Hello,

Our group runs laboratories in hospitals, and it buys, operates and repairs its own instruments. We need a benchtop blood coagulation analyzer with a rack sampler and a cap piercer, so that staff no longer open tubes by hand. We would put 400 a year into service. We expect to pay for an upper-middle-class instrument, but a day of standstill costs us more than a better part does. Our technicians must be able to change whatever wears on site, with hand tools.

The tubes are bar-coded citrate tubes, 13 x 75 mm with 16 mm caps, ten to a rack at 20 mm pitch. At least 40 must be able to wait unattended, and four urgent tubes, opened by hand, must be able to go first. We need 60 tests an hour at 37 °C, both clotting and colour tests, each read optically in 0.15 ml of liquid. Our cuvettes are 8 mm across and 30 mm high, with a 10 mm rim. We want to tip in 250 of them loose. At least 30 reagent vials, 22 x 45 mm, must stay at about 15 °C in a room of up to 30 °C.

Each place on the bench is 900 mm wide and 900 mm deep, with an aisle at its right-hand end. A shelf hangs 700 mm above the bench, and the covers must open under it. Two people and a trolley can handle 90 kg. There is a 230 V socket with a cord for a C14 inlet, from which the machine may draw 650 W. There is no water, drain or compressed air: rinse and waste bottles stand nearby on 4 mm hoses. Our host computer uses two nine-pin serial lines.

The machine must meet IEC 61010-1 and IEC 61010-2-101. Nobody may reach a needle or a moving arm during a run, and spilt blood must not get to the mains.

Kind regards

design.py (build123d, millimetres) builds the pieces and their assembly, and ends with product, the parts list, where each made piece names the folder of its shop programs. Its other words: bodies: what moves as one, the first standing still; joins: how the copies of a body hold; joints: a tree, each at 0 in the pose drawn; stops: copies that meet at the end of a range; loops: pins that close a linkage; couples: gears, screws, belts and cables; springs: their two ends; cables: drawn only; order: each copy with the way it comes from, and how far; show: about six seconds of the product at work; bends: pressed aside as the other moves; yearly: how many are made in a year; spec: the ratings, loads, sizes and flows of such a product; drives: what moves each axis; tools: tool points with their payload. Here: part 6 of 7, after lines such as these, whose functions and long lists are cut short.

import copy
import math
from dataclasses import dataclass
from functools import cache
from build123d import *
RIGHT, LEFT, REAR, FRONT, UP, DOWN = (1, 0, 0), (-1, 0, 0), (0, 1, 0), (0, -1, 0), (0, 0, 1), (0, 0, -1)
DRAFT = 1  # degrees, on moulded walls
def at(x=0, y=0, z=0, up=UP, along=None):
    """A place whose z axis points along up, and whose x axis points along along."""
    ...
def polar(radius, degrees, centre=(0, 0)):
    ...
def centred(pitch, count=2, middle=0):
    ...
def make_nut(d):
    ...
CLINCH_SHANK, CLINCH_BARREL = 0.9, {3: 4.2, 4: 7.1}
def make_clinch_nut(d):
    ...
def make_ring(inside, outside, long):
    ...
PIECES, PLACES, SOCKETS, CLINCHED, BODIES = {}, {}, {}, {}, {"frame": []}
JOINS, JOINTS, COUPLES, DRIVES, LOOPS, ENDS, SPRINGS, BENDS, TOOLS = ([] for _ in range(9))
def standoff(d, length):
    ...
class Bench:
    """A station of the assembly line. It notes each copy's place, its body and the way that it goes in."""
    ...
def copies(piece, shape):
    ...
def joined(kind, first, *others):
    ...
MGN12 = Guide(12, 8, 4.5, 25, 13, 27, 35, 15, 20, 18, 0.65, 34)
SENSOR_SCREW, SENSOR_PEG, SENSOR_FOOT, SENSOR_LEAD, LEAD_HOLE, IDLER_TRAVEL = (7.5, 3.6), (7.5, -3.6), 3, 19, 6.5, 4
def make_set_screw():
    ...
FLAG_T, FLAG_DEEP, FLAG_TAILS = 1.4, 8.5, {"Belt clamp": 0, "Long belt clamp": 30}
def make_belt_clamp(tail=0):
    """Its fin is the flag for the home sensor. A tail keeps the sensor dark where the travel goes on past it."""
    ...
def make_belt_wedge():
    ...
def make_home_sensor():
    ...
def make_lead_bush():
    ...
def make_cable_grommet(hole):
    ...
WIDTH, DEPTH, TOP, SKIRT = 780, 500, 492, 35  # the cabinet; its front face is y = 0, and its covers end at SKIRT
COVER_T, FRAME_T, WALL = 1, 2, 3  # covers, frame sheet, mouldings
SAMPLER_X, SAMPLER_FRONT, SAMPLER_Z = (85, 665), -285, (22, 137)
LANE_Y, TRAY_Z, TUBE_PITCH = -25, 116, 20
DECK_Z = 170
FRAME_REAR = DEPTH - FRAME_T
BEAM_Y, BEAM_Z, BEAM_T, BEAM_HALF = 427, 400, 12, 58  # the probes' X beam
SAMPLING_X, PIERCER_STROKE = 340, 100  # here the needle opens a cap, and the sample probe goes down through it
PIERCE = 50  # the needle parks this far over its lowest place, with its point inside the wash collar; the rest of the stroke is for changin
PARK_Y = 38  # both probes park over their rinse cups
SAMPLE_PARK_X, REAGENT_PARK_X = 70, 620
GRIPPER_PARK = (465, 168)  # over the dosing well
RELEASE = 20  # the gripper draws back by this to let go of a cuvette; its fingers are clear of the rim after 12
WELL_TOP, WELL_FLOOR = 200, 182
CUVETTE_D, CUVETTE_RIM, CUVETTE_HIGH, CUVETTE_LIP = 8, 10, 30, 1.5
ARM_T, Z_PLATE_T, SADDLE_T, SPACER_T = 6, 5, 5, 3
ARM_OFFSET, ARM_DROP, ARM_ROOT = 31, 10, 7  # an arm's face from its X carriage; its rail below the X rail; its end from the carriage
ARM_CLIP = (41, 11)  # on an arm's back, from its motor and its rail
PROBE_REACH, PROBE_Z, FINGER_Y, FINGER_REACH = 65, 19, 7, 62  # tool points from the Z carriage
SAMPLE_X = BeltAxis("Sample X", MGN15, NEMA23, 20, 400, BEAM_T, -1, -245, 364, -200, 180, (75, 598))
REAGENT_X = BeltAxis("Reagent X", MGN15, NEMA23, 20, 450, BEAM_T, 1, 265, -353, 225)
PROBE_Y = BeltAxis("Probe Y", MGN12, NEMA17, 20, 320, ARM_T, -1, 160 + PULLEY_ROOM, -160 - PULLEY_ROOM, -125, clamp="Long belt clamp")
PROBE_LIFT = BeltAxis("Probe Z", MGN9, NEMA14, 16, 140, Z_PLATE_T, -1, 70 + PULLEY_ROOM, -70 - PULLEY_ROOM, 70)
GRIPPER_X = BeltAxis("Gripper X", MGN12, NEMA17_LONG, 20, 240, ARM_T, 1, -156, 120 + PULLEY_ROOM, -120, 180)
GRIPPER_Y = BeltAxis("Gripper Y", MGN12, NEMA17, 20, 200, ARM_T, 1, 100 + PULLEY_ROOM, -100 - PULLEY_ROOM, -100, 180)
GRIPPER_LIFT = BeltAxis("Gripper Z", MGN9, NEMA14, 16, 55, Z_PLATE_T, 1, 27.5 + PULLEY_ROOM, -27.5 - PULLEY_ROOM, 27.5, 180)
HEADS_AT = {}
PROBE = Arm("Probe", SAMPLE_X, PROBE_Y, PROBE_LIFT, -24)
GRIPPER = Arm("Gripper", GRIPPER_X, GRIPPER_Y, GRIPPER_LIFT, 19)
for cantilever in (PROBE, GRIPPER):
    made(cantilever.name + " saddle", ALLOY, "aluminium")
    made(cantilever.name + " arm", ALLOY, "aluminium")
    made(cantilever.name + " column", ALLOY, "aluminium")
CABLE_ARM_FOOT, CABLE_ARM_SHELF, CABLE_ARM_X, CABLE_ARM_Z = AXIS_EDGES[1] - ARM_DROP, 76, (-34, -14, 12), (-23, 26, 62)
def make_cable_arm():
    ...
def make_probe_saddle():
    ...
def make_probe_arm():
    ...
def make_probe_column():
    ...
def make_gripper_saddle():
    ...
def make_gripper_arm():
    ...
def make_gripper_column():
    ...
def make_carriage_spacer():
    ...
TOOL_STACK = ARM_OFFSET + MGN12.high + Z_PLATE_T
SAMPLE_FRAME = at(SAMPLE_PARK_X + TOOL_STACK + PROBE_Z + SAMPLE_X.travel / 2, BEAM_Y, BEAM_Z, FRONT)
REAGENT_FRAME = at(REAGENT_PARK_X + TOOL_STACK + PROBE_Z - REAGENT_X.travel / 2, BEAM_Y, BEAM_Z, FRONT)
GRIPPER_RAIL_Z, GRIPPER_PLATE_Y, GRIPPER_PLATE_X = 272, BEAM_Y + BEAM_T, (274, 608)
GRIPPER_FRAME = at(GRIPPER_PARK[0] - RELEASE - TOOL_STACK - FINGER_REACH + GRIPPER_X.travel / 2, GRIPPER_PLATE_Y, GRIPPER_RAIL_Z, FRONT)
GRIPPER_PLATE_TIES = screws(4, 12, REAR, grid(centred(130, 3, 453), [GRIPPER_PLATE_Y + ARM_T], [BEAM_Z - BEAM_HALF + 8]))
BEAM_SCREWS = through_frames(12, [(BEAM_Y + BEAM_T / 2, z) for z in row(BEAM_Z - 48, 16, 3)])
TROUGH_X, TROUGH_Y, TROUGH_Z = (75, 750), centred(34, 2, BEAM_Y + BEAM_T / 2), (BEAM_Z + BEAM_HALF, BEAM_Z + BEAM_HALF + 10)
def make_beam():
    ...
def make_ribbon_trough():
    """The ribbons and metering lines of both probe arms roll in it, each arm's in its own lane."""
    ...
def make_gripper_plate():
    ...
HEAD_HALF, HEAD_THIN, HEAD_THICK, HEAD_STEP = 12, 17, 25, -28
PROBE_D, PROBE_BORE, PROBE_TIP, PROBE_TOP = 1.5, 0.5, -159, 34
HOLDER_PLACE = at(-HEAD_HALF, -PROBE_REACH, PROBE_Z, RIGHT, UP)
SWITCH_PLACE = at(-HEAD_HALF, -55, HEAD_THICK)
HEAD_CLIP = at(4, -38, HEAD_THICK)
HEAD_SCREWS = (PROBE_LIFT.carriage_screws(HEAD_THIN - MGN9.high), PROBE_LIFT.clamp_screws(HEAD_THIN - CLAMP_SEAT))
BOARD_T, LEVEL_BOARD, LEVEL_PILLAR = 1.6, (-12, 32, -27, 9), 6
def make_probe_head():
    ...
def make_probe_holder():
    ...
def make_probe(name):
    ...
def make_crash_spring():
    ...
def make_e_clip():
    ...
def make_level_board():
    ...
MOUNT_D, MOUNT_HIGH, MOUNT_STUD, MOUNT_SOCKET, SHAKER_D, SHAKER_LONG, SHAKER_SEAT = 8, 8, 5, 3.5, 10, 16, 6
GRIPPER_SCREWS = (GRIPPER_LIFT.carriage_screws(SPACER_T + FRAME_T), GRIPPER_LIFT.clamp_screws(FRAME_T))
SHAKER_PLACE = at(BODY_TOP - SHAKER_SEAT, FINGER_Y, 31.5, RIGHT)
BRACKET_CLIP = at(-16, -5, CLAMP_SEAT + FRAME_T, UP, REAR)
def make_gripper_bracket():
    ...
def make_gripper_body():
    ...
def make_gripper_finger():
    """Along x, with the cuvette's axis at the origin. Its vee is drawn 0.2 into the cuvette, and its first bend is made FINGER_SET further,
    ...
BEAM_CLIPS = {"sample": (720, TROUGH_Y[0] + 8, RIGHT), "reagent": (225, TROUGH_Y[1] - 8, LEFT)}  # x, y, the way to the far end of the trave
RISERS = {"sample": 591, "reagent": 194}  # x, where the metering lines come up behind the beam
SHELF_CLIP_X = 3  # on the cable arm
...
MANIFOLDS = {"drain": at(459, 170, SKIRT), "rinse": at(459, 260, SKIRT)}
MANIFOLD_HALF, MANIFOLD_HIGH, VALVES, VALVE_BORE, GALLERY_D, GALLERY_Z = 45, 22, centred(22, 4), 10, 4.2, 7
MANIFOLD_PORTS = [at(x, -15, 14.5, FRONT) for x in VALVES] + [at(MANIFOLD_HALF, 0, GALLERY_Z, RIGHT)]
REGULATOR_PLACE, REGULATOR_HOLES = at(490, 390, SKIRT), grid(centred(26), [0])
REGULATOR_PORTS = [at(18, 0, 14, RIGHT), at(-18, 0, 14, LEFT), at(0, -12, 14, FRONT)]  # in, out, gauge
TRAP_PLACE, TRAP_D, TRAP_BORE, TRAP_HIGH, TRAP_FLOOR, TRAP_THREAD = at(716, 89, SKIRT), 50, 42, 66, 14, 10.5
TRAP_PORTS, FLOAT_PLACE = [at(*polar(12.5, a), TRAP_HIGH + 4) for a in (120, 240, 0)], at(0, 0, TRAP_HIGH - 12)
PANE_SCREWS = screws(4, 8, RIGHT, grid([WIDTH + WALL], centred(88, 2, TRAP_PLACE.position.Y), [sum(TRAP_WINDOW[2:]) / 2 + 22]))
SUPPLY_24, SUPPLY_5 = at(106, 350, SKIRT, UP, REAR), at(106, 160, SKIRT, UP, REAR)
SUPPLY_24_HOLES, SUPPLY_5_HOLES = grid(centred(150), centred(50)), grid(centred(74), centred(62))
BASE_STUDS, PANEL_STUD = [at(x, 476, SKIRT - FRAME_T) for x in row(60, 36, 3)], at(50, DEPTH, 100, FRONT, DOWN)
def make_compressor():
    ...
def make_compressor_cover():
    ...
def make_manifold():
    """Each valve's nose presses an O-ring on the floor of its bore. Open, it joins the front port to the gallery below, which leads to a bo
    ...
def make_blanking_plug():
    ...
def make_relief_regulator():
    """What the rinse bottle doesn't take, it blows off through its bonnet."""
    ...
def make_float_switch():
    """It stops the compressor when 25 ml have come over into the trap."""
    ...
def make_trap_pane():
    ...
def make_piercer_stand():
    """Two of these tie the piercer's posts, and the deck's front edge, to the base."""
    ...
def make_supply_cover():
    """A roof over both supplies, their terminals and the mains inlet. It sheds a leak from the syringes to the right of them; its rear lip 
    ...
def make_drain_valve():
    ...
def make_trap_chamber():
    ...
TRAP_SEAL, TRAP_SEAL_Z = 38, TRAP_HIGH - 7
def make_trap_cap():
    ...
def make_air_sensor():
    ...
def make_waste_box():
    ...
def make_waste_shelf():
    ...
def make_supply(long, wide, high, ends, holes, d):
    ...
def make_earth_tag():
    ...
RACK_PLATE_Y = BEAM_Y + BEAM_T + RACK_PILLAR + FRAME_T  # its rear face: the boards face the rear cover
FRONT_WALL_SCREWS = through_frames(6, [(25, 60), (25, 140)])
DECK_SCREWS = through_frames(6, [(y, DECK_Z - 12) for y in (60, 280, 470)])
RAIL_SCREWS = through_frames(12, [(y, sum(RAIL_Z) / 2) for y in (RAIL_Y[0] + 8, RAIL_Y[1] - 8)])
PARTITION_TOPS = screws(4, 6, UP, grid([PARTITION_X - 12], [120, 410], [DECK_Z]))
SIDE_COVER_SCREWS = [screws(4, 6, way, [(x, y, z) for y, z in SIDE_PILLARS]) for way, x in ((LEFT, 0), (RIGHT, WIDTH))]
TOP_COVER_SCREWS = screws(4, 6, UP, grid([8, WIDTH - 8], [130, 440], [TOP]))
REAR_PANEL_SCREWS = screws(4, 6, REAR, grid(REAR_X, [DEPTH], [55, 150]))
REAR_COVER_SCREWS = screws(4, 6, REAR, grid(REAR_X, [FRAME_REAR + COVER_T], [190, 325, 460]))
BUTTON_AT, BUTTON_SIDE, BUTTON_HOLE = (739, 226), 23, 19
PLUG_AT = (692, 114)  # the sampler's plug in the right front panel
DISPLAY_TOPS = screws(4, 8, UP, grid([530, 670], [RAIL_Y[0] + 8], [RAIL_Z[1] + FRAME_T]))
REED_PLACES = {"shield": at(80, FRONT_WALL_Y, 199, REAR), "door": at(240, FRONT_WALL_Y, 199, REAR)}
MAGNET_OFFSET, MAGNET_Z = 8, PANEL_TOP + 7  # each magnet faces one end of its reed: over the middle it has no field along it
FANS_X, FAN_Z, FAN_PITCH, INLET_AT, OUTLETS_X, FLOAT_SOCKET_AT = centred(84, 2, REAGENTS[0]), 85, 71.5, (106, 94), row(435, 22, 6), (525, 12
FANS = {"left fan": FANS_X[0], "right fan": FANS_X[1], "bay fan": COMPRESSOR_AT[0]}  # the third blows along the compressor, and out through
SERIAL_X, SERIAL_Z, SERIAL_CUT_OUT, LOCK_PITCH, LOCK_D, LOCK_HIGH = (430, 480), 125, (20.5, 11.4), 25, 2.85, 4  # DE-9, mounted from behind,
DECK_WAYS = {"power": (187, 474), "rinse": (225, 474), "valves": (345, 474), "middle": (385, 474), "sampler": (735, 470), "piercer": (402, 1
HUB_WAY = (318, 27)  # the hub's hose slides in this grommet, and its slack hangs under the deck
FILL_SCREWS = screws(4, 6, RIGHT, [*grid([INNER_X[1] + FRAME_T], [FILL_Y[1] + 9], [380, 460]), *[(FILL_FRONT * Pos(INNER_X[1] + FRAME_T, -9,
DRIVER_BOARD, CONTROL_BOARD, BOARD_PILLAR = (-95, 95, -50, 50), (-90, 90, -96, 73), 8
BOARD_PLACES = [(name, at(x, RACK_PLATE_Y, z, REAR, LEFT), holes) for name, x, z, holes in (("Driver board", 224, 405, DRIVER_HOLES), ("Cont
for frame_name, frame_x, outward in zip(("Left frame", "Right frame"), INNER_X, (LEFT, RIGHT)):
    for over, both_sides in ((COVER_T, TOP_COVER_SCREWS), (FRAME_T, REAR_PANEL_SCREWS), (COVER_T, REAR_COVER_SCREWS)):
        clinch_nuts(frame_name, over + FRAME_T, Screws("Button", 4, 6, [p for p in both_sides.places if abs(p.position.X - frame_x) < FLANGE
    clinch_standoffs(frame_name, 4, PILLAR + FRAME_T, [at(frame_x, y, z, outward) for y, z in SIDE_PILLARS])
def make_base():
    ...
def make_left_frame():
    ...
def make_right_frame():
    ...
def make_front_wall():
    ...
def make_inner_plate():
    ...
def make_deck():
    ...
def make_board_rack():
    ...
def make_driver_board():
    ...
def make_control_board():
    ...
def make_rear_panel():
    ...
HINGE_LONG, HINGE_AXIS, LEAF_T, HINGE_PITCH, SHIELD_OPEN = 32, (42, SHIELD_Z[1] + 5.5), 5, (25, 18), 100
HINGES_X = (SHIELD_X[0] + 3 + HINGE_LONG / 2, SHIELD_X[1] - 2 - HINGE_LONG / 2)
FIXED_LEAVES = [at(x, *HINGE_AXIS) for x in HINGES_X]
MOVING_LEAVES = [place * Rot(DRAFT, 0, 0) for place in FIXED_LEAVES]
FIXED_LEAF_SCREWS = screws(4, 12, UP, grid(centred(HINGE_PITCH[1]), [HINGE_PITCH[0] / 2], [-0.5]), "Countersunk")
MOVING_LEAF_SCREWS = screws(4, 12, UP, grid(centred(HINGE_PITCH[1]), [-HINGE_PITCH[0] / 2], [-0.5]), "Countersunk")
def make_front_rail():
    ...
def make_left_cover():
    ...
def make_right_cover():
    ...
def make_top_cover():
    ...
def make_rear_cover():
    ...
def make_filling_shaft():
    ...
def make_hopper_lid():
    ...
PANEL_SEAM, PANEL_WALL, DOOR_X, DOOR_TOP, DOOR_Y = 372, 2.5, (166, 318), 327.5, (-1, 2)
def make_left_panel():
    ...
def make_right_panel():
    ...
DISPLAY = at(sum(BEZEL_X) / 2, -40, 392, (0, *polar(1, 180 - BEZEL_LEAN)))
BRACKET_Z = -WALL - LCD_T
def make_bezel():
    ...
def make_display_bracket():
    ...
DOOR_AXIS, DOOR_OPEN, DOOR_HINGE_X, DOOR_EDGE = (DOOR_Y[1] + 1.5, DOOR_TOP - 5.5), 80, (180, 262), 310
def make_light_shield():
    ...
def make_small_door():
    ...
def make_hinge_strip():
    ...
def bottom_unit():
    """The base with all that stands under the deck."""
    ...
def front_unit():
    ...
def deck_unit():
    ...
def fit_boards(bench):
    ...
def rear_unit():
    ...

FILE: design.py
def shield_unit():
    bench = Bench("shield unit", body="shield")
    shield = bench.put("Light shield")
    joined("glue", shield, bench.put("Shield magnet", at(REED_PLACES["shield"].position.X + MAGNET_OFFSET, 0, MAGNET_Z, REAR), REAR))
    joined("glue", shield, bench.within(Pos(0, *HINGE_AXIS) * Rot(DRAFT, 0, 0)).put_sheet("Hinge strip", REAR))
    fixed, moving = bench.put_unit(at(), "Door hinge fixed leaf", ("Door hinge moving leaf", "door"), way=REAR)
    joined("glue", shield, fixed)
    door = bench.put("Small door", way=FRONT, body="door")
    joined("glue", door, moving, bench.put("Door magnet", at(REED_PLACES["door"].position.X + MAGNET_OFFSET, DOOR_Y[1], MAGNET_Z, REAR), REAR, "door"))
    for rest, place in zip(FIXED_LEAVES, MOVING_LEAVES):
        leaves = bench.step([bench.lay("Hinge fixed leaf", rest, "frame"), bench.lay("Hinge moving leaf", place)])
        bench.drive(MOVING_LEAF_SCREWS.seen_from(place))
    bench.within(body="frame").joint("shield", "hinge", "shield", (HINGES_X[0], *HINGE_AXIS), LEFT, range=[0, SHIELD_OPEN], holds_by=leaves)
    bench.joint("door", "hinge", "door", (sum(DOOR_HINGE_X) / 2, *DOOR_AXIS), LEFT, range=[0, DOOR_OPEN], holds_by="hand")
    ENDS.append({"joint": "door", "at": 0, "between": [door, shield]})
    return bench


line = Bench("line")
line.take(bottom_unit())
line.take(deck_unit(), travel=400)
line.drive(*DECK_SCREWS, PARTITION_TOPS)
line.put_all(standoff(4, PIERCER_PILLAR), PIERCER_POSTS)
line.take(gantry(), travel=380)
line.drive(*BEAM_SCREWS, GRIPPER_PLATE_TIES)
line.put_sheet("Filling shaft", None, path=[[0, -9, 14], [0, 0, 200]])
line.drive(FILL_SCREWS)
fit_boards(line)
line.take(rear_unit(), REAR)
line.drive(REAR_PANEL_SCREWS)
line.put("Front rail")
line.drive(*RAIL_SCREWS)
line.take(front_unit(), FRONT)
line.drive(*FRONT_WALL_SCREWS, DISPLAY_TOPS)
line.take(sampler_floor(), FRONT)
line.drive(DOCK_SCREWS, way=None, path=[[0, -20, 0], [0, 0, 150]])
line.take(rack_drives())
line.drive(DRIVE_PLATE_SCREWS, TRAY_POST_SCREW)
line.put("Sampler shell")
line.drive(*SHELL_SCREWS)
joined("snap", line.put("Grommet", at(SAMPLER_X[1] - 1, *SAMPLER_LEAD, RIGHT), RIGHT, travel=14), "Sampler shell-1")
line.take(piercer(), None, path=[[0, 0, 45], [0, -200, 0]])
line.drive(PIERCER_SCREWS)
fit_sampling_cover(line)
for name in [line.put("Sample plate", place, None, path=[[0, 0, 55], [0, -400, 0]]) for place in PLATE_PLACES]:
    joined("rests", name, "Plate holder-1")
for name in line.put_all("Reagent vial", [(x, y, POCKET_FLOOR) for x, y, _ in POCKETS[::5]], travel=50):
    joined("rests", name, "Reagent holder-1")
joined("rests", line.put("Cuvette", WHEEL_PLACE * at(0, WHEEL_PATH, WHEEL_Z[-1] + CUVETTE_LIP - CUVETTE_HIGH), body="feed wheel", travel=40), "Feed wheel-1")
line.put("Left cover", way=LEFT)
line.put_sheet("Right cover", RIGHT)
line.drive(*SIDE_COVER_SCREWS)
line.put("Trap pane", way=RIGHT)
line.drive(PANE_SCREWS)
line.put("Rear cover", way=REAR)
line.put("Top cover")
line.drive(REAR_COVER_SCREWS, TOP_COVER_SCREWS)
joined("rests", line.put("Hopper lid"), "Top cover-1")
joined("rests", line.put("Waste box", way=RIGHT, travel=200), "Waste shelf-1")
line.take(shield_unit(), None, path=[[0, 0, 1], [0, -150, 0]])
line.drive(*[FIXED_LEAF_SCREWS.seen_from(place) for place in FIXED_LEAVES])
load_rack(line)

# ---------------------------------------------------------------- plugs, cables and tubing
def plug_row(y, gap, plugs, middle=0):
    """Keyed headers of 2.5 pitch side by side on a board: name -> x, y, ways."""
    widths = [2.5 * ways + 3.5 + gap for ways in plugs.values()]
    return {name: (middle + sum(widths[:k]) + (widths[k] - sum(widths)) / 2, y, ways) for k, (name, ways) in enumerate(plugs.items())}


AXIS_PLUGS = (("gripper x", "piercer", "gripper y", "reagent syringe", "reagent z", "reagent y", "sample syringe", "sample x"),
              ("reagent x", "feed wheel", "feed in", "shift", "feed out", "sample z", "sample y", "gripper z"))
DRIVER_PLUGS = {**plug_row(-34, 1, dict.fromkeys(range(8), 7)), "24 V": (-74, 38, 2), "bus": (66, 38, 10)}
MOTOR_PINS, SENSOR_PINS = -3.75, 5  # the middle of the first four and of the last three pins, from the middle of an axis plug
PLUG_ROWS = (-80, -45, 32, 45, 58)
CONTROL_PLUGS = {**plug_row(PLUG_ROWS[0], 6, dict.fromkeys(("compressor", "scoop motor", "sample rinse", "reagent rinse", "hub rinse", "holder drain", "bay fan"), 2), 21.75),
                 **plug_row(PLUG_ROWS[1], 3, dict.fromkeys(("24 V", "coolers", "lamp", "detector heater", "incubator heater", "left fan", "right fan", "sample drain", "reagent drain", "needle drain", "needle rinse", "reagent valve", "sample valve", "mixer"), 2)),
                 **plug_row(PLUG_ROWS[2], 3, {"shield": 2, "reagent thermistor": 2, "vacuum": 3, "incubator thermistor": 2, "receiver": 6, "detector thermistor": 2, "emitter": 7, "track": 3, "feeder": 3, "stop": 2}),
                 **plug_row(PLUG_ROWS[3], 1, {"right drives": 10, "reagent head": 7, "5 V": 2, "serial 1": 3, "serial 2": 3, "reader": 4, "display": 4, "sample head": 7, "left drives": 10}),
                 **plug_row(PLUG_ROWS[4], 12, {"door": 2, "pressure": 3, "racks": 6, "cap": 3, "trap": 2, "bottles": 3})}
LEVEL_PLUGS = {"head": (27, -9, 7), "crash": (-7, -10, 2), "probe": (8, -22, 2), "heater": (17, -22, 4)}
EMITTER_PLUG, RECEIVER_PLUG, PLUG_HIGH = (-111, 0, 7), (80, 26, 6), 7.5
TWIN = (-0.5, 0.5)
RIBBON, MOTOR_LEAD, PAIR, LOAD = (1, "grey plastic", TWIN), (1.8, "dark grey plastic", TWIN), (1, "black plastic", TWIN), (1.4, "white plastic", TWIN)
SIGNAL, FIBRE = (1.5, "black plastic"), (2, "black rubber")
PLUS, MINUS, LIVE, NEUTRAL, EARTH = ((2.8, colour + " plastic") for colour in ("red", "black", "#6b3d1e", "blue", "#9bc020"))
HOSE, METERING, SAMPLER_CABLE = (4, "clear"), (2, "white plastic"), (6, "black rubber")
CABLES = []
HARNESS_Y, BEHIND_BEAM, UNDER_DECK, ON_DECK, WINDOW_Z, RIBBON_PITCH = 488, RACK_PLATE_Y - FRAME_T - 4, DECK_UNDER - 9, DECK_Z + 4, 197, 2.2
IN_TROUGH, OVER_TROUGH, LOOP_TOP = TROUGH_Z[0] + COVER_T + 2.5, TROUGH_Z[1] + 5, BEAM_Z + CABLE_ARM_SHELF + FRAME_T + 2.5


def cable(kind, *path):
    """path: stops, and corners (x, y, z), which are rounded. A corner rides on the body of the stop before it."""
    d, finish, strands = (*kind, [0])[:3]
    points, through, body = [Vector(*(p[1] if isinstance(p, list) else p)) for p in path], [], "frame"
    for k, entry in enumerate(path):
        if isinstance(entry, list):
            through.append(entry)
            body = entry[0]
            continue
        legs = points[k] - points[k - 1], points[k + 1] - points[k]
        cut = min(4 * d * len(strands), *[0.45 * leg.length for leg in legs])
        through += [[body, [round(v, 2) for v in points[k] + leg.normalized() * side * cut], [round(v, 4) for v in leg.normalized()]] for leg, side in zip(legs, (-1, 1))]
    for share in strands:
        CABLES.append({"d": d, "finish": finish, "through": [[body, [round(v, 2) for v in Vector(*point) + Vector(*way).cross(Vector(1, 1, 1)).normalized() * share * d], way] for body, point, way in through]})


def stop(x, y, z, way, body="frame"):
    return [body, [x, y, z], list(way)]


def into(end, straight=12):
    """The last corner before an end, and the end."""
    return tuple(p - straight * w for p, w in zip(*end[1:])), end


def out_of(end, straight=12):
    return [end[0], end[1], [-w for w in end[2]]], into(end, straight)[0]


def header(board, x, y, ways=0, shift=0):
    """The end of a cable in a plug on a board."""
    return board.stop(x + shift, y, BOARD_T + PLUG_HIGH, DOWN)


RACK_BOARDS = [line.within(place * Pos(0, 0, BOARD_PILLAR)) for _, place, _ in BOARD_PLACES]


def from_driver(joint, shift=0):
    side = joint in AXIS_PLUGS[1]
    return out_of(header(RACK_BOARDS[2 * side], *DRIVER_PLUGS[AXIS_PLUGS[side].index(joint)], shift))


def control_plug(name, shift=0):
    """The end in a plug of the control board, and its straight length: the higher rows stand further out."""
    return header(RACK_BOARDS[1], *CONTROL_PLUGS[name], shift), 8 + 3 * PLUG_ROWS.index(CONTROL_PLUGS[name][1])


def from_control(name, x, z):
    """Out of the control board, sideways to x below the boards, and down to z."""
    end, corner = out_of(*control_plug(name))
    return end, corner, (*corner[:2], 284), (x, corner[1], 264), (x, corner[1], z)


def way_spot(name, k):
    """Nine cables lie side by side in a hole of the deck."""
    return DECK_WAYS[name][0] + 4.4 * (k % 3 - 1), DECK_WAYS[name][1] + 4.4 * (k // 3 - 1)


def down_way(name, k):
    return (*way_spot(name, k), DECK_Z + 25), (*way_spot(name, k), UNDER_DECK - 4 * (k // 3))


def under_deck(name, way, k):
    return *from_control(name, min(max(way_spot(way, k)[0], 330 + 2 * k), 540 + 2 * k), 240), *down_way(way, k)


def home_lead(joint, *via, edge=False, behind=22):
    """Three cores run on from the motor's plug to the home sensor: through the plate, or round its edge."""
    _, motor, sensor = SOCKETS[joint]
    if edge:
        x, y, _ = (sensor.frame.inverse() * Pos(*into(motor)[0])).position
        last = [(x, y, 2), (SENSOR_LEAD + 3, y, 2), (SENSOR_LEAD + 3, 0, 2)]
    else:
        last = [(SENSOR_LEAD, 0, -behind), (SENSOR_LEAD, 0, 2)]
    cable(SIGNAL, *out_of(motor), *via, *[tuple(sensor.point(*p)) for p in last], sensor.stop(11.1, 0, 2, LEFT))


def axis_cable(joint, *path, kind=MOTOR_LEAD, via=(), **more):
    cable(kind, *path, *into(SOCKETS[joint][0]))
    home_lead(joint, *via, edge=joint.endswith(" z"), **more)

def probe_arm_cables(joint, park, valve):
    """Three ribbons and the metering line roll in the trough and on the arm's back, and hang in a loop beside the head."""
    clip_x, clip_y, (far, _, _) = BEAM_CLIPS[joint]
    x_body, y_body, z_body = (f"{joint} {axis} slide" for axis in "xyz")
    back, carriage = park + PROBE_Z + MGN12.high + Z_PLATE_T + ARM_T + 2.5, park + PROBE_Z + TOOL_STACK
    turn, head = carriage - far * 45, HEADS_AT[joint]
    column = head.within(at(-PROBE_LIFT.travel / 2), y_body).within(PROBE.column_clip)

    def x_loop(k, start, x):
        y, behind, past = clip_y + RIBBON_PITCH * (k - 1.5), clip_x + far * (22 + 3 * k), carriage + SHELF_CLIP_X + far * (14 + 2 * k)
        return (*start, (*start[-1][:2], OVER_TROUGH), *[(behind, BEHIND_BEAM + 12, OVER_TROUGH)] * (start[-1][0] != behind), (behind, y, OVER_TROUGH), stop(clip_x + far * 6, y, IN_TROUGH, (-far, 0, 0)), stop(turn + far * 15, y, IN_TROUGH, (-far, 0, 0), x_body), (turn, y, IN_TROUGH), (turn, y, LOOP_TOP),
                stop(carriage + SHELF_CLIP_X, y, LOOP_TOP, (far, 0, 0), x_body), (past, y, LOOP_TOP), (past, 400, LOOP_TOP), (x, 380, LOOP_TOP))

    def y_loop(k, start):
        x, z = carriage + 16 + 2 * k, BEAM_Z - ARM_DROP + ARM_CLIP[1] + RIBBON_PITCH * (k - 2)
        return (*x_loop(k, start, x), (x, 355, LOOP_TOP), (x, 355, z), (back, 355, z), stop(back, 341, z, FRONT, x_body),
                stop(back, PARK_Y + 40, z, FRONT, y_body), (back, PARK_Y + 26, z), (back + 22, PARK_Y + 26, z), (back + 22, PARK_Y + 42 + 4 * k, z))

    def z_loop(k, start):
        side = 1.6 * (2 * k - 5)
        fixed, moving = column.stop(0, side, 2.5, LEFT), head.within(HEAD_CLIP).stop(0, side, 2.5, RIGHT)
        (x0, y0, _), (x1, y1, _) = fixed[1], moving[1]
        over_motor = [(x, y, 464 + 3 * k) for x, y in ((back + 22, PARK_Y + 65), (park + 31, PARK_Y + 65), (park + 31, y0), (x0, y0))]
        return (*y_loop(k, start), *over_motor, fixed, (x0, y0, 430), (park + 2, y0, 410), stop(park + 2, y0, 380, DOWN, z_body), (park + 2, y0, 358), (x1, y1, 358), moving)

    socket_x, socket_y, socket_z = into(SOCKETS[joint + " y"][0])[0]
    axis_cable(joint + " y", *x_loop(0, from_driver(joint + " y"), carriage + 16), (carriage + 16, socket_y - 10, socket_z + 10), kind=RIBBON, via=[(back + 16, socket_y - 30, socket_z - 10)])
    socket_x, socket_y, socket_z = into(SOCKETS[joint + " z"][0])[0]
    axis_cable(joint + " z", *y_loop(1, from_driver(joint + " z")), (back + 22, socket_y, socket_z), kind=RIBBON)
    board, probe = head.within(at(0, 0, HEAD_THIN + LEVEL_PILLAR)), head.within(HOLDER_PLACE, joint + " probe")
    cable(RIBBON, *z_loop(2, out_of(*control_plug(joint + " head"))), tuple(head.point(24, -39, 28)), tuple(head.point(27, -30, 43)), *into(header(board, *LEVEL_PLUGS["head"]), 11))
    x, y, z = valve
    feed = *out_of(stop(x, y - 18, z, REAR)), (x + 13, y - 30, z + 14), (x + 13, BEHIND_BEAM, z + 14), (x + 13, BEHIND_BEAM, 415), (RISERS[joint], BEHIND_BEAM + 2, 420)
    cable(METERING, *z_loop(3, feed), tuple(head.point(37, -37, 27)), *into(probe.stop(0, 0, PROBE_TOP, DOWN), 15))
    cable(PAIR, *out_of(header(board, *LEVEL_PLUGS["crash"]), 7), tuple(head.point(8, -50, 38)), *into(head.within(SWITCH_PLACE).stop(10.1, 0, 3, LEFT), 8))
    cable(SIGNAL, *out_of(header(board, *LEVEL_PLUGS["probe"]), 7), tuple(head.point(19, -48, 33)), *into(probe.stop(0, PROBE_D / 2, PROBE_TOP - 3, FRONT), 8))
    if joint == "reagent":
        cable(PAIR, *out_of(header(board, *LEVEL_PLUGS["heater"]), 10), tuple(head.point(-32, -40, 42)), *into(probe.stop(0, 2.6, -20, FRONT)))


def gripper_cables():
    """Its three ribbons roll on the gripper plate and on the arm's back."""
    (clip_x, clip_z), head = GRIPPER_CLIP, HEADS_AT["gripper"]
    y, back = GRIPPER_PLATE_Y - 2.5, GRIPPER_PARK[0] - FINGER_REACH - MGN12.high - Z_PLATE_T - ARM_T - 2.5
    saddle = line.within(GRIPPER_FRAME * Pos(RELEASE - GRIPPER_X.travel / 2, 0) * SADDLE_CLIP, "gripper x slide")

    def x_loop(k, start, x):
        z, edge, clip = clip_z + RIBBON_PITCH * (k - 1), GRIPPER_PLATE_X[1] + 8 + 3 * k, saddle.stop(0, RIBBON_PITCH * (k - 1), 2.5, RIGHT)
        u, v, w = clip[1]
        return (*start, (*start[-1][:2], 268), (edge, HARNESS_Y, 250), (edge, HARNESS_Y, z), (edge, y, z), stop(clip_x, y, z, LEFT), stop(332, y, z, LEFT, "gripper x slide"), (312, y, z), (312, y - 18, z),
                (u, y - 18, z), (u, y - 18, w), clip, (u, v - 30, w), (x, v - 30, w))

    def y_loop(k, start):
        x, z = 336 + 4 * k, GRIPPER_RAIL_Z - ARM_DROP + ARM_CLIP[1] + RIBBON_PITCH * (2 * k - 3)
        return (*x_loop(k, start, x), (x, 371, z), (back, 371, z), stop(back, 356, z, FRONT, "gripper x slide"),
                stop(back, 152, z, FRONT, "gripper y slide"), (back, 138, z), (back - 22, 138, z), (back - 22, 150 + 6 * k, z))

    socket_y, socket_z = into(SOCKETS["gripper y"][0])[0][1:]
    x, y_plug, _ = (start := from_driver("gripper y"))[-1]
    axis_cable("gripper y", *x_loop(0, (*start, (x, y_plug, 340), (326, 492, 330)), 330), (330, socket_y, socket_z), kind=RIBBON, via=[(back - 25, 369, socket_z), (back - 25, 369, socket_z - 23), (back - 4, 364, socket_z - 23)], behind=12)
    socket_y, socket_z = into(SOCKETS["gripper z"][0])[0][1:]
    axis_cable("gripper z", *y_loop(1, from_driver("gripper z")), (back - 22, socket_y, socket_z), kind=RIBBON)
    fixed, moving = head.within(at(-GRIPPER_LIFT.travel / 2), "gripper y slide").within(GRIPPER.column_clip).stop(0, 0, 2.5, LEFT), head.within(BRACKET_CLIP).stop(0, 0, 2.5, RIGHT)
    (x0, y0, _), (x1, _, z1), mixer = fixed[1], moving[1], head.within(SHAKER_PLACE).stop(0, 0, SHAKER_LONG + 0.1, DOWN)
    cable(RIBBON, *y_loop(2, out_of(*control_plug("mixer"))), (back - 22, y0, 343), (x0, y0, 343), fixed, (x0, y0, 240), stop(x0 + 8, y0, 236, RIGHT, "gripper y slide"), (x1, y0, 240),
          stop(x1, y0, z1 - 14, UP, mixer[0]), (x1, y0, z1), moving, (x1, mixer[1][1], z1), *into(mixer, z1 - mixer[1][2]))


def fixed_axis_cables():
    axis_cable("sample x", *from_driver("sample x"), (124, HARNESS_Y, 420), via=[(118, BEHIND_BEAM, 418), (126, BEHIND_BEAM - 1, 362)])
    axis_cable("reagent x", *from_driver("reagent x"), via=[(702, BEHIND_BEAM, 382), (690, BEHIND_BEAM - 1, 386)])
    axis_cable("gripper x", *from_driver("gripper x"), (300, HARNESS_Y, 340), via=[(312, BEHIND_BEAM, 334), (326, BEHIND_BEAM, 326)], behind=11)
    for joint in ("sample syringe", "reagent syringe"):
        start = from_driver(joint)
        axis_cable(joint, *start, (*start[1][:2], 332))
    x, y = DECK_WAYS["piercer"]
    axis_cable("piercer", *from_driver("piercer"), (270, HARNESS_Y, 340), (270, HARNESS_Y, 230), *down_way("middle", 0), (x, 420, UNDER_DECK), (x, y, UNDER_DECK), (x, y - 4, DECK_Z + 6), via=[(x - 12, 102, 226), (378, 22, 226)])
    lane, level = SAMPLING_X + 25, UPRIGHT_Z[0] + 4
    cable(SIGNAL, *under_deck("cap", "middle", 6), (x - 5, 420, UNDER_DECK - 4), (x - 5, y, UNDER_DECK - 4), (x - 5, y - 2, 200), (lane - 12, 104, level), (lane - 12, 8, level), (lane, -6, level), (lane, -50, level),
          (lane - 6, -68, CAP_SENSOR.position.Z), *into(line.within(CAP_SENSOR).stop(0, 0, 14.1, DOWN), 10))
    start, way = from_driver("feed wheel", MOTOR_PINS), down_way("sampler", 5)
    cable(MOTOR_LEAD, *start, (*start[1][:2], 240), *way, (way[1][0], 150, way[1][2]), *into(SOCKETS["feed wheel"][0]))
    start = from_driver("feed wheel", SENSOR_PINS)
    cable(SIGNAL, *start, (start[1][0], HARNESS_Y, 240), (700, 436, ON_DECK + 2), (749, 436, ON_DECK), (749, 200, ON_DECK), *into(SOCKETS["feed wheel"][2].stop(0, 0, 14.1, DOWN)))


def sampler_cables():
    """Five cables with 31 cores meet in the plug, run in one black sheath to the sampler's side, and part there."""
    (x, z), (y_in, z_in) = PLUG_AT, SAMPLER_LEAD
    outlet = line.within(at(x, 0, z, FRONT)).stop(7.7, -20.7, 14, (0.35, -0.94, 0))
    cable(SAMPLER_CABLE, outlet, (x + 15, -17, z - 42), (x + 8, y_in, z_in - 4), stop(SAMPLER_X[1] + 9, y_in, z_in, LEFT), stop(TRAY_X[1] - 2, y_in, z_in, LEFT))
    for k, name in enumerate(("feed out", "shift", "feed in", "reader", "racks")):
        dx, dz = polar(2.3, 72 * k)
        start = from_control(name, 545 + 2 * k, 244) if name in CONTROL_PLUGS else (*from_driver(name), (*from_driver(name)[1][:2], 300))
        way = down_way("sampler", k)
        cable(MOTOR_LEAD, *start, (650 + 4 * k, 466, 220), *way, (way[1][0], 70, way[1][2]), *into(stop(x + dx, 14.1, z + dz, FRONT), 25))
        inside = stop(TRAY_X[1] - 2, y_in + dx / 2, z_in + dz / 2, LEFT), (635, y_in + dx, z_in + dz), (622, -72 + dx, 88 + dz), (455, -72 + dx, 88 + dz)
        if name == "reader":
            cable(RIBBON, *inside, (*READER_LEAD, 92), (*READER_LEAD, 150), *into(line.within(READER_PLACE).stop(0, 18, -11.1, UP), 5))
        elif name == "racks":
            for sensor, bends in zip(RACK_SENSORS, ([(458, -30, 86)], [(420, -120, 86), (122, -120, 84)], [(420, -124, 84), (140, -124, 84)], [(400, -50, 86)])):
                cable(SIGNAL, *inside, *bends, *into(line.within(sensor).stop(0, 0, 14.1, DOWN), 9))
        else:
            below = {"feed out": [(250, -100, 28), (215, -170, 28), (143, -170, 28)], "shift": [(300, -100, 28)], "feed in": []}[name]
            axis_cable(name, *inside, (438 + 2 * dx, -102 + dz, 84), (438 + 2 * dx, -102 + dz, 30), *below, kind=RIBBON, via=[(275, -84, 34)] if name == "shift" else ())


def supply_cables():
    def terminal(supply, long, ends, k):
        return line.within(supply).stop(long / 2 - 8, -centred(9.5, ends)[k], 18.1, DOWN)

    big, small = [terminal(SUPPLY_24, 225, 9, k) for k in range(9)], [terminal(SUPPLY_5, 99, 5, k) for k in range(5)]
    x, z = INLET_AT
    inlet_tag, supply_tag, panel_tag, far_tag = [line.within(stud).stop(14.1, 0, FRAME_T + 1.5, LEFT) for stud in (*BASE_STUDS, PANEL_STUD)]
    for k, (kind, tab) in enumerate(((LIVE, (x - 7, z + 14)), (NEUTRAL, (x + 7, z + 14)))):
        cable(kind, *out_of(stop(tab[0], DEPTH - 26.1, tab[1], REAR), 18), *into(big[k], 34))
    cable(EARTH, *out_of(stop(x, DEPTH - 26.1, z - 14, REAR), 7), (x - 18, 468, 62), *into(inlet_tag, 11))
    cable(EARTH, *out_of(supply_tag, 11), (128, 468, 60), (128, 462, 90), *into(big[2], 30))
    cable(EARTH, *out_of(far_tag, 26), (80, 486, 48), (160, 486, 48), *into(panel_tag, 16))
    for k, kind in enumerate((LIVE, NEUTRAL, EARTH)):
        cable(kind, *out_of(big[k], 38), *into(small[k], 38))
    for k in range(6):
        board, kind = k // 2, (PLUS, MINUS)[k % 2]
        end = control_plug("24 V", 4 * (k % 2) - 2) if board == 1 else (header(RACK_BOARDS[board], *DRIVER_PLUGS["24 V"], 4 * (k % 2) - 2), 18)
        x_up, y_up = way_spot("power", k)
        cable(kind, *out_of(big[3 + k], 32 + 3 * k), (x_up, y_up - 14, 85 + 3 * k), (x_up, y_up, 125), (x_up, y_up, 240 + 3 * k), (end[0][1][0], into(*end)[0][1], 250 + 3 * k), *into(*end))
    for k, kind in enumerate((MINUS, PLUS)):
        x_up, y_up = way_spot("power", 6 + k)
        end = control_plug("5 V", 1.25 - 2.5 * k)
        cable(kind, *out_of(small[3 + k], 50), (x_up, y_up - 50, 103), (x_up, y_up, 120), (x_up, y_up, 232 + 3 * k), (end[0][1][0], into(*end)[0][1], 244), *into(*end))
    for name, board in (("left drives", 0), ("right drives", 2)):
        cable(RIBBON, *out_of(control_plug(name)[0], 10), *into(header(RACK_BOARDS[board], *DRIVER_PLUGS["bus"]), 10))


def deck_cables():
    def through_window(name, x):
        return *from_control(name, x, WINDOW_Z), (x, BEAM_Y - 8, WINDOW_Z)

    for x, name, lanes in ((INCUBATOR_X, "incubator", (408, 412)), (DETECTOR_X, "detector", (539, 542))):
        bar = line.within(Pos(x, 0))
        cable(LOAD, *through_window(name + " heater", lanes[0]), *into(bar.within(HEATER_PLACE).stop(HEATER_SIZE[0] / 2 + 0.1, 0, 1.8, LEFT), 26))
        cable(PAIR, *through_window(name + " thermistor", lanes[1]), (x - 38, 385, WELL_FLOOR + 1), *into(bar.within(THERMISTOR_PLACE).stop(0, 0, THERMISTOR_LONG + 0.1, DOWN), 23))
    cable(PAIR, *through_window("reagent thermistor", 404), (390, 300, 186), (390, REAGENTS[1], 188), *into(line.within(HOLDER_THERMISTOR).stop(0, 0, THERMISTOR_LONG + 0.1, DOWN), 15))
    cable(RIBBON, *through_window("receiver", 536), (519, 380, 191), *into(header(line.within(RECEIVER_PLACE * Pos(0, 0, -RECEIVER_GAP - BOARD_T)), *RECEIVER_PLUG), 10))
    cable(RIBBON, *through_window("emitter", 545), (586, 385, 180), (586, 128, 180), (550, 128, LIGHT_Z - 3), *into(line.within(EMITTER_PLACE).stop(*EMITTER_PLUG[:2], EMITTER_GAP - PLUG_HIGH + 0.3, UP), 8))
    lamp = line.within(LAMP_PLACE)
    cable(LOAD, *from_control("lamp", 552, 215), *into(lamp.stop(60.1, 0, 30, LEFT), 14))
    for k, y in enumerate(WELLS_Y[:TRANSMISSION_WELLS]):  # the light guide
        cable(FIBRE, *out_of(lamp.stop(21.7 + 2.2 * k, -26.1, 38, REAR), 30), (492 + 2.5 * k, 385, LIGHT_Z), (492 + 2.5 * k, y, LIGHT_Z), stop(DETECTOR_X - BLOCK_HALF + 6, y, LIGHT_Z, RIGHT))
    for name, (x, y, z) in zip(("sample valve", "reagent valve"), VALVES_AT):
        end, corner = out_of(*control_plug(name))
        cable(LOAD, end, corner, (corner[0], 492, corner[2] - 8), (x + 8, 492, 338), (x + 8, 456, 338), *into(stop(x, y + 7.6, z + 18, FRONT), 16))
    display = line.within(DISPLAY).stop(0, -40, BRACKET_Z - 0.1, UP)
    ends = {"scoop motor": [*into(stop(STAND_X + 46, CRANK_AT[0] + 16.6, CRANK_AT[1], FRONT), 30)],
            "track": [(756, 266, ON_DECK), *into(line.within(TRACK_SENSOR).stop(0, 0, 14.1, DOWN), 20)],
            "feeder": [(754, 146, ON_DECK), (646, 146, ON_DECK), (644, 205, ON_DECK), *into(line.within(WHEEL_PLACE * FEEDER_SENSORS[0]).stop(0, 0, 14.1, DOWN))],
            "stop": [(751.5, 80, ON_DECK), *into(stop(BUTTON_AT[0], 28.1, BUTTON_AT[1], FRONT), 20)],
            "display": [(758.5, 30, ON_DECK), (756, 28, 305), (745, -12, 335), *into(display, 18)]}
    for k, (name, end) in enumerate(ends.items()):  # these run along the right edge of the deck
        cable(RIBBON, *from_control(name, 560 + 4 * k, 240), (640, 450 - 2.5 * k, ON_DECK + 2), (end[0][0], 450 - 2.5 * k, ON_DECK), *end)
    x, y = DECK_WAYS["shield"]
    for k, (name, place) in enumerate(REED_PLACES.items()):
        cable(PAIR, *under_deck(name, "rinse", k), (x + 3 * k, 430, UNDER_DECK), (x + 3 * k, y, UNDER_DECK), (x + 3 * k, y, 202), *[(x + 6, 23, 198), (200, 23, 198)] * k, *into(line.within(place).stop(-11.6, -3, 3, RIGHT), 24 - 8 * k))


def floor_cables():
    x, y = COMPRESSOR_AT
    cable(MOTOR_LEAD, *under_deck("compressor", "sampler", 7), (x + 48, 484, 140), (x + 48, 478, SKIRT + 56), (x + 48, y, SKIRT + 56), stop(x + 36.1, y, SKIRT + 56, LEFT))
    (x, y0, z), (_, y1, _) = COOLERS
    cable(PLUS, *under_deck("coolers", "middle", 1), (390, 300, z + 2), (390, COOLER_LEADS, z + 2), stop(x + 20.1, COOLER_LEADS, z + 2, LEFT))
    cable(PLUS, *out_of(stop(x + 20.1, y1 - 12, z + 2, LEFT), 10), *into(stop(x + 20.1, y0 + 12, z + 2, LEFT), 10))
    cable(MINUS, *out_of(stop(x + 20.1, y0 - 12, z + 2, LEFT), 10), (x + 30, y0 + 6, z + 7), (x + 30, COOLER_LEADS, z + 7), (386, COOLER_LEADS, z + 7), (386, 300, z + 7),
          *under_deck("coolers", "middle", 1)[:-3:-1], *from_control("coolers", 383, 250)[:1:-1], *into(*control_plug("coolers", 2)))
    cable(PAIR, *under_deck("bay fan", "valves", 8), (380, 491, 140), (600, 491, 140), (608, 470, 132), *into(stop(FANS["bay fan"] - 40.1, FRAME_REAR - 20, FAN_Z + 24, RIGHT), 10))
    for k, (name, side) in enumerate((("left fan", -1), ("right fan", 1))):
        cable(PAIR, *under_deck(name, "middle", 3 + k), (x + 2 * side, FAN_LEADS[1], 152), (x + 2 * side, FAN_LEADS[1], SINK_Z - 14), *into(stop(x + 12 * side, FRAME_REAR - 25.1, FAN_Z + 30, REAR), 10))
    for k, (duty, name, x) in enumerate((duty, name, x) for duty in MANIFOLDS for name, x in zip(SERVED[duty], VALVES)):
        valve = line.within(MANIFOLDS[duty]).stop(x, 0, MANIFOLD_HIGH + 34.1, DOWN)
        cable(LOAD, *under_deck(f"{name} {duty}", "valves", k), (402 + 3.5 * k, 400, 150), (402 + 3.5 * k, valve[1][1] + 30, 150), *into(valve, 30))
    cable(SIGNAL, *under_deck("pressure", "middle", 2), (436, 400, 150), (440, 344, 100), *into(line.within(REGULATOR_PLACE * REGULATOR_PORTS[2]).stop(0, 0, 22.1, DOWN), 16))
    cable(RIBBON, *under_deck("bottles", "middle", 5), (470, 456, 146), *into(stop(FLOAT_SOCKET_AT[0], DEPTH - 14.1, FLOAT_SOCKET_AT[1], REAR), 22))
    for k, (name, kind, end) in enumerate((("trap", PAIR, line.within(TRAP_PLACE * FLOAT_PLACE).stop(0, 0, 16.1, DOWN)), ("vacuum", SIGNAL, line.within(TRAP_PLACE * TRAP_PORTS[2]).stop(0, 0, 22.1, DOWN)))):
        path = under_deck(name, "sampler", 6 + 2 * k)
        cable(kind, *path, (path[-1][0], 110, path[-1][2]), *into(end, 20))
    for k, x in enumerate(SERIAL_X):
        cable(RIBBON, *under_deck(f"serial {k + 1}", "middle", 7 + k), *into(stop(x, FRAME_REAR - 12.1, SERIAL_Z, REAR), 16))


def hoses():
    """Six nipples, from the left: rinse for each syringe, pressure out, rinse for the jets, waste out, vacuum back."""
    # Air at 1 bar drives rinse water from its bottle to the syringes and the jets; vacuum draws the cups, the collar and the reagent holder into the waste bottle.
    rear = [stop(x, DEPTH - 18.1, 75, REAR) for x in OUTLETS_X]

    def nipple(place):
        return line.within(place).stop(0, 0, 14.1, DOWN)

    for k, (x, y, z) in enumerate(VALVES_AT):
        x_up, y_up = way_spot("rinse", 6 + 2 * k)
        cable(HOSE, *out_of(rear[k], 45 + 8 * k), (400, 437 - 8 * k, 143), (x_up, 437 - 8 * k, 143), (x_up, y_up, 143), (x_up, y_up, z - 25), *into(stop(x, y + 18.1, z, FRONT), 32))
    drains, jets = ([nipple(place * port) for port in MANIFOLD_PORTS] for place in MANIFOLDS.values())
    (x, y), lane = DECK_WAYS["needle"], DUCT_FRONT - 8

    def from_collar(k, z):
        """Back over the front wall, down through the deck, and past the piercer's stand."""
        start = out_of(nipple(COLLAR_PORTS[k]), 30)
        return *start, (x + 5 * k - 2.5, y, start[1][2]), (x + 5 * k - 2.5, y, z), (x + 5 * k - 2.5, lane, z)

    def to_jet(k, z):
        x_port = jets[k][1][0]
        return (x_port, lane + 8, z), (x_port, 208, z), *into(jets[k], 23)

    cable(HOSE, *out_of(nipple(HOLDER_DRAIN), 14), (397, 200, 120), (397, 124, 70), *into(drains[0], 17))
    cable(HOSE, *out_of(nipple(CUP_PLACES[0] * CUP_DRAIN), 45), (SAMPLE_PARK_X + 20, lane, 53), *into(drains[1], 43))
    cable(HOSE, *from_collar(0, 60), (drains[2][1][0], lane, 60), *into(drains[2], 20))
    cable(HOSE, *out_of(nipple(CUP_PLACES[1] * CUP_DRAIN), 32), *into(drains[3], 70))
    hub, (u, v) = line.within(HUB_TURNED * HUB_PORT, "piercer slide").stop(0, 0, 14.1, DOWN), HUB_WAY
    level = hub[1][2]
    cable(HOSE, *out_of(hub, 16), (u, v, level), stop(u, v, level - 30, DOWN, hub[0]), stop(u, v, DECK_Z + 4, DOWN), (u, v, 80), (u - 36, v, 80), (u - 36, v, 122), (u - 36, lane, 122), (404, lane, 122), *to_jet(0, 122))
    cable(HOSE, *out_of(nipple(CUP_PLACES[0] * CUP_INLET), 25), (SAMPLE_PARK_X + 30, lane, 146), (420, lane, 146), *to_jet(1, 140))
    cable(HOSE, *from_collar(1, 134), (444, lane, 134), *to_jet(2, 134))
    cable(HOSE, *out_of(nipple(CUP_PLACES[1] * CUP_INLET), 20), (530, 83, 146), *to_jet(3, 140))
    cable(HOSE, *out_of(jets[-1], 13), (534, 330, SKIRT + 7), (536, 420, 75), *into(rear[3], 30))
    cable(HOSE, *out_of(drains[-1], 20), (545, 420, SKIRT + 7), *into(rear[4], 24))
    cable(HOSE, *out_of(rear[5], 40), (OUTLETS_X[5], 400, 110), (OUTLETS_X[5], 90, 110), (660, 94, 148), *into(nipple(TRAP_PLACE * TRAP_PORTS[0]), 27))
    vacuum, pressure = (stop(COMPRESSOR_AT[0] - 46.1, COMPRESSOR_AT[1] + side * 71, SKIRT + 94, RIGHT) for side in (-1, 1))
    cable(HOSE, *out_of(nipple(TRAP_PLACE * TRAP_PORTS[1]), 27), (640, 90, 140), (540, 92, 129), *into(vacuum, 74))
    cable(HOSE, *out_of(pressure, 81), (534, 400, 110), *into(nipple(REGULATOR_PLACE * REGULATOR_PORTS[0]), 16))
    cable(HOSE, *out_of(nipple(REGULATOR_PLACE * REGULATOR_PORTS[1]), 18), (450, 424, 60), *into(rear[2], 36))


VALVES_AT = [tuple((place * Pos(SYRINGE_X, 0, SYRINGE_HIGH + 10)).position) for place in SYRINGE_PLACES]
probe_arm_cables("sample", SAMPLE_PARK_X, VALVES_AT[0])
probe_arm_cables("reagent", REAGENT_PARK_X, VALVES_AT[1])
for lay_cables in (gripper_cables, fixed_axis_cables, sampler_cables, supply_cables, deck_cables, floor_cables, hoses):
    lay_cables()

FIRST_TUBE = RACK_X + TUBE_PLACES[0]
BENDS.extend([["Tube cap-1", "Piercing needle-1"], ["Tube cap-1", "Probe-1"]])  # the needle slits the cap, and the probe runs inside the needle


def over(arm, x, y):
    park_x, park_y = {"sample": (SAMPLE_PARK_X, PARK_Y), "reagent": (REAGENT_PARK_X, PARK_Y), "gripper": GRIPPER_PARK}[arm]
    return {arm + " x": x - park_x, arm + " y": y - park_y}


def first_tube_to(x):
    return {"rack": x - FIRST_TUBE, "shift": x - FIRST_TUBE - (SHIFT_PARK - RACK_X - RACK_LONG / 2)}


def let_go(x):
    return {"gripper x": x - GRIPPER_PARK[0] - RELEASE, "cuvette": RELEASE}


VIAL_X, VIAL_Y, _ = POCKETS[15]

SHOW = [{"move": move, "seconds": seconds} for seconds, move in (
    (0.8, {"shield": SHIELD_OPEN, "feed in": FEED_IN, "feed out": -FEED_OUT, "crank": 360, **over("reagent", VIAL_X, PARK_Y), "gripper z": -GRIPPER_LIFT.travel}),
    (0.6, {**first_tube_to(SAMPLING_X), "feed out": 0, "feed wheel": 360 / NOTCHES, **over("reagent", VIAL_X, VIAL_Y), **let_go(INCUBATOR_X)}),
    (0.5, {"piercer": -PIERCE, "reagent z": -100, "reagent syringe": -SYRINGE_STROKE}),
    (0.3, {"reagent z": 0}),
    (0.3, {"reagent y": 0}),
    (0.6, {**over("sample", SAMPLING_X, PARK_Y), **over("reagent", GRIPPER_PARK[0], PARK_Y)}),
    (0.4, {**over("sample", SAMPLING_X, LANE_Y), **over("reagent", *GRIPPER_PARK)}),
    (0.4, {"sample z": -130, "sample syringe": -SYRINGE_STROKE, "reagent z": -60, "reagent syringe": 0}),
    (0.4, {"sample z": 0, "reagent z": 0}),
    (0.4, {"sample y": 0, "reagent y": 0, "gripper x": 0, "cuvette": 0}),
    (0.7, {**over("sample", PLATE_PLACES[2][0] + 4.2, PLATE_PLACES[2][1]), "reagent x": 0, "gripper z": 0}),
    (0.6, {"piercer": 0, "sample z": -86, "sample syringe": 0, "reagent z": -125, **over("gripper", DETECTOR_X, WELLS_Y[-1])}),
    (0.4, {"sample z": 0, "reagent z": 0, "gripper z": -GRIPPER_LIFT.travel}),
    (0.3, let_go(DETECTOR_X)))]


if __name__ == "__main__":
    assembly = Compound(children=[
        *copies("Base", make_base()),  # Base
        *copies("Compressor cover", make_compressor_cover()),  # Compressor cover
        *copies("Waste shelf", make_waste_shelf()),  # Waste shelf
        *copies("Piercer stand", make_piercer_stand()),  # Piercer stand
        *copies("Supply cover", make_supply_cover()),  # Supply cover
        *copies("Air guide", make_air_guide()),  # Air guide
        *copies("Duct", make_duct()),  # Duct
        *copies("Heat sink", make_heat_sink()),  # Heat sink
        *copies("Reagent holder", make_reagent_holder()),  # Reagent holder
        *copies("Cold block", make_cooler_layer(COLD_BLOCK_T)),  # Cold block
        *copies("Holder mat", make_holder_mat()),  # Holder mat
        *copies("Holder skirt", make_holder_skirt()),  # Holder skirt
        *copies("Holder jacket", make_holder_jacket()),  # Holder jacket
        *copies("Holder top", make_holder_top()),  # Holder top
        *copies("Manifold", make_manifold()),  # Manifold
        *copies("Trap chamber", make_trap_chamber()),  # Trap chamber
        *copies("Trap cap", make_trap_cap()),  # Trap cap
        *copies("Inner plate", make_inner_plate()),  # Inner plate
        *copies("Left frame", make_left_frame()),  # Left frame
        *copies("Right frame", make_right_frame()),  # Right frame
        *copies("Deck", make_deck()),  # Deck
        *copies("Detector block", make_detector_block()),  # Detector block
        *copies("Receiver board", make_receiver_board()),  # Receiver board
        *copies("Emitter board", make_emitter_board()),  # Emitter board
        *copies("Incubation block", make_incubation_block()),  # Incubation block
        *copies("Well cover", make_well_cover()),  # Well cover
        *copies("Plate holder", make_plate_holder()),  # Plate holder
        *copies("Urgent holder", make_urgent_holder()),  # Urgent holder
        *copies("Feeder", make_feeder()),  # Feeder
        *copies("Feed wheel", make_feed_wheel()),  # Feed wheel
        *copies("Track spacer", make_track_spacer()),  # Track spacer
        *copies("Left track", make_left_track()),  # Left track
        *copies("Right track", make_right_track()),  # Right track
        *copies("Hopper stand", make_hopper_stand()),  # Hopper stand
        *copies("Crank", make_crank()),  # Crank
        *copies("Scoop pivot", make_scoop_pivot()),  # Scoop pivot
        *copies("Scoop", make_scoop()),  # Scoop
        *copies("Stirrer", make_stirrer()),  # Stirrer
        *copies("Hopper", make_hopper()),  # Hopper
        *copies("Rinse cup", make_rinse_cup()),  # Rinse cup
        *copies("Waste chute", make_waste_chute()),  # Waste chute
        *copies("Syringe frame", make_syringe_frame()),  # Syringe frame
        *copies("Syringe slider", make_syringe_slider()),  # Syringe slider
        *copies("Guide rod", make_guide_rod()),  # Guide rod
        *copies("Gripper plate", make_gripper_plate()),  # Gripper plate
        *copies("Belt clamp", make_belt_clamp()),  # Belt clamp
        *copies("Long belt clamp", make_belt_clamp(FLAG_TAILS["Long belt clamp"])),  # Long belt clamp
        *copies("Belt wedge", make_belt_wedge()),  # Belt wedge
        *copies("Gripper saddle", make_gripper_saddle()),  # Gripper saddle
        *copies("Gripper arm", make_gripper_arm()),  # Gripper arm
        *copies("Gripper column", make_gripper_column()),  # Gripper column
        *copies("Gripper body", make_gripper_body()),  # Gripper body
        *copies("Gripper finger", make_gripper_finger()),  # Gripper finger
        *copies("Gripper bracket", make_gripper_bracket()),  # Gripper bracket
        *copies("Carriage spacer", make_carriage_spacer()),  # Carriage spacer
        *copies("Beam", make_beam()),  # Beam
        *copies("Ribbon trough", make_ribbon_trough()),  # Ribbon trough
        *copies("Cable arm", make_cable_arm()),  # Cable arm
        *copies("Probe saddle", make_probe_saddle()),  # Probe saddle
        *copies("Probe arm", make_probe_arm()),  # Probe arm
        *copies("Probe column", make_probe_column()),  # Probe column
        *copies("Probe head", make_probe_head()),  # Probe head
        *copies("Level board", make_level_board()),  # Level board
        *copies("Probe holder", make_probe_holder()),  # Probe holder
        *copies("Probe", make_probe("Probe")),  # Probe
        *copies("Reagent stem", make_probe("Reagent stem")),  # Reagent stem
        *copies("Reagent chamber", make_probe("Reagent chamber")),  # Reagent chamber
        *copies("Reagent tip", make_probe("Reagent tip")),  # Reagent tip
        *copies("Crash spring", make_crash_spring()),  # Crash spring
        *copies("Filling shaft", make_filling_shaft()),  # Filling shaft
        *copies("Board rack", make_board_rack()),  # Board rack
        *copies("Driver board", make_driver_board()),  # Driver board
        *copies("Control board", make_control_board()),  # Control board
        *copies("Rear panel", make_rear_panel()),  # Rear panel
        *copies("Front rail", make_front_rail()),  # Front rail
        *copies("Front wall", make_front_wall()),  # Front wall
        *copies("Left panel", make_left_panel()),  # Left panel
        *copies("Right panel", make_right_panel()),  # Right panel
        *copies("Display bracket", make_display_bracket()),  # Display bracket
        *copies("Bezel", make_bezel()),  # Bezel
        *copies("Sampler base", make_sampler_base()),  # Sampler base
        *copies("Drive plate", make_drive_plate()),  # Drive plate
        *copies("Rack pusher", make_rack_pusher()),  # Rack pusher
        *copies("Shift finger", make_shift_finger()),  # Shift finger
        *copies("Tray", make_tray()),  # Tray
        *copies("Tray rail", make_tray_rail()),  # Tray rail
        *copies("Sampler shell", make_sampler_shell()),  # Sampler shell
        *copies("Piercer base", make_piercer_base()),  # Piercer base
        *copies("Piercer slider", make_piercer_slider()),  # Piercer slider
        *copies("Piercing needle", make_piercing_needle()),  # Piercing needle
        *copies("Needle hub", make_needle_hub()),  # Needle hub
        *copies("Piercer vane", make_piercer_vane()),  # Piercer vane
        *copies("Cap guide", make_cap_guide()),  # Cap guide
        *copies("Vee spring", make_vee_spring()),  # Vee spring
        *copies("Wash collar", make_wash_collar()),  # Wash collar
        *copies("Piercer upright", make_piercer_upright()),  # Piercer upright
        *copies("Piercer cap", make_piercer_cap()),  # Piercer cap
        *copies("Reader bracket", make_reader_bracket()),  # Reader bracket
        *copies("Sampling cover", make_sampling_cover()),  # Sampling cover
        *copies("Centre cover", make_centre_cover()),  # Centre cover
        *copies("Left cover", make_left_cover()),  # Left cover
        *copies("Right cover", make_right_cover()),  # Right cover
        *copies("Trap pane", make_trap_pane()),  # Trap pane
        *copies("Rear cover", make_rear_cover()),  # Rear cover
        *copies("Top cover", make_top_cover()),  # Top cover
        *copies("Hopper lid", make_hopper_lid()),  # Hopper lid
        *copies("Waste box", make_waste_box()),  # Waste box
        *copies("Light shield", make_light_shield()),  # Light shield
        *copies("Small door", make_small_door()),  # Small door
        *copies("Hinge strip", make_hinge_strip()),  # Hinge strip
        *copies("Rack", make_rack()),  # Rack
        *copies("Clinch nut M4", make_clinch_nut(4)),  # Clinch nut M4
        *copies("Foot", make_foot(38, SKIRT - FRAME_T)),  # Foot
        *copies("Motor supply", make_supply(225, 124, 41, 9, SUPPLY_24_HOLES, 4)),  # Motor supply
        *copies("Logic supply", make_supply(99, 82, 30, 5, SUPPLY_5_HOLES, 3)),  # Logic supply
        *copies("Earth tag", make_earth_tag()),  # Earth tag
        *copies("Toothed washer", make_ring(4.3, 8, 0.5)),  # Toothed washer
        *copies("Clinch stud M4x10", make_disc(4, 10)),  # Clinch stud M4x10
        *copies("Compressor", make_compressor()),  # Compressor
        *copies("Grommet 12", make_cable_grommet(12)),  # Grommet 12
        *copies("Cooler", make_cooler_layer(COOLER_T)),  # Cooler
        *copies("Insulating bush", make_insulating_bush()),  # Insulating bush
        *copies("Thermistor", make_disc(3, THERMISTOR_LONG)),  # Thermistor
        *copies("Port seal", make_o_ring(*PORT_SEAL)),  # Port seal
        *copies("Drain valve", make_drain_valve()),  # Drain valve
        *copies("Rinse valve", make_drain_valve()),  # Rinse valve
        *copies("Nipple", make_nipple()),  # Nipple
        *copies("Blanking plug", make_blanking_plug()),  # Blanking plug
        *copies("Trap seal", make_o_ring(TRAP_SEAL, 2.5)),  # Trap seal
        *copies("Vacuum sensor", make_air_sensor()),  # Vacuum sensor
        *copies("Pressure sensor", make_air_sensor()),  # Pressure sensor
        *copies("Relief regulator", make_relief_regulator()),  # Relief regulator
        *copies("Float switch", make_float_switch()),  # Float switch
        *copies("Grommet 25", make_cable_grommet(25)),  # Grommet 25
        *copies("Clinch standoff M4x17", make_ring(4, CLINCH_BARREL[4], 17)),  # Clinch standoff M4x17
        *copies("Clinch nut M3", make_clinch_nut(3)),  # Clinch nut M3
        *copies("Nylon spacer 8", make_ring(3.2, 6, 8)),  # Nylon spacer 8
        *copies("Optical filter", make_disc(6, 1)),  # Optical filter
        *copies("Nylon spacer 4", make_ring(3.2, 6, 4)),  # Nylon spacer 4
        *copies("Nylon spacer 5", make_ring(3.2, 6, 5)),  # Nylon spacer 5
        *copies("Block heater", make_block_heater()),  # Block heater
        *copies("Lamp unit", make_lamp_unit()),  # Lamp unit
        *copies("Nut M4", make_nut(4)),  # Nut M4
        *copies("Cuvette sensor", make_reflective_sensor()),  # Cuvette sensor
        *copies("Index sensor", make_reflective_sensor()),  # Index sensor
        *copies("Rack sensor", make_reflective_sensor()),  # Rack sensor
        *copies("Cap sensor", make_reflective_sensor()),  # Cap sensor
        *copies("Nut M3", make_nut(3)),  # Nut M3
        *copies("Gear motor", make_gear_motor()),  # Gear motor
        *copies("Gear motor shaft", make_gear_motor_shaft()),  # Gear motor shaft
        *copies("Set screw", make_set_screw()),  # Set screw
        *copies("Crank pin", make_pin(CRANK_PIN, 16)),  # Crank pin
        *copies("E-clip", make_e_clip()),  # E-clip
        *copies("Lead bush", make_lead_bush()),  # Lead bush
        *copies("Home sensor", make_home_sensor()),  # Home sensor
        *copies("Ball bush", make_ring(GUIDE_D + 0.02, *BUSH)),  # Ball bush
        *copies("Flag pin", make_pin(FLAG_PIN, 14)),  # Flag pin
        *copies("Syringe nut", make_syringe_nut()),  # Syringe nut
        *copies("Syringe motor", make_syringe_motor()),  # Syringe motor
        *copies("Syringe screw", make_syringe_screw()),  # Syringe screw
        *copies("Syringe barrel", make_syringe_barrel()),  # Syringe barrel
        *copies("Syringe plunger", make_syringe_plunger()),  # Syringe plunger
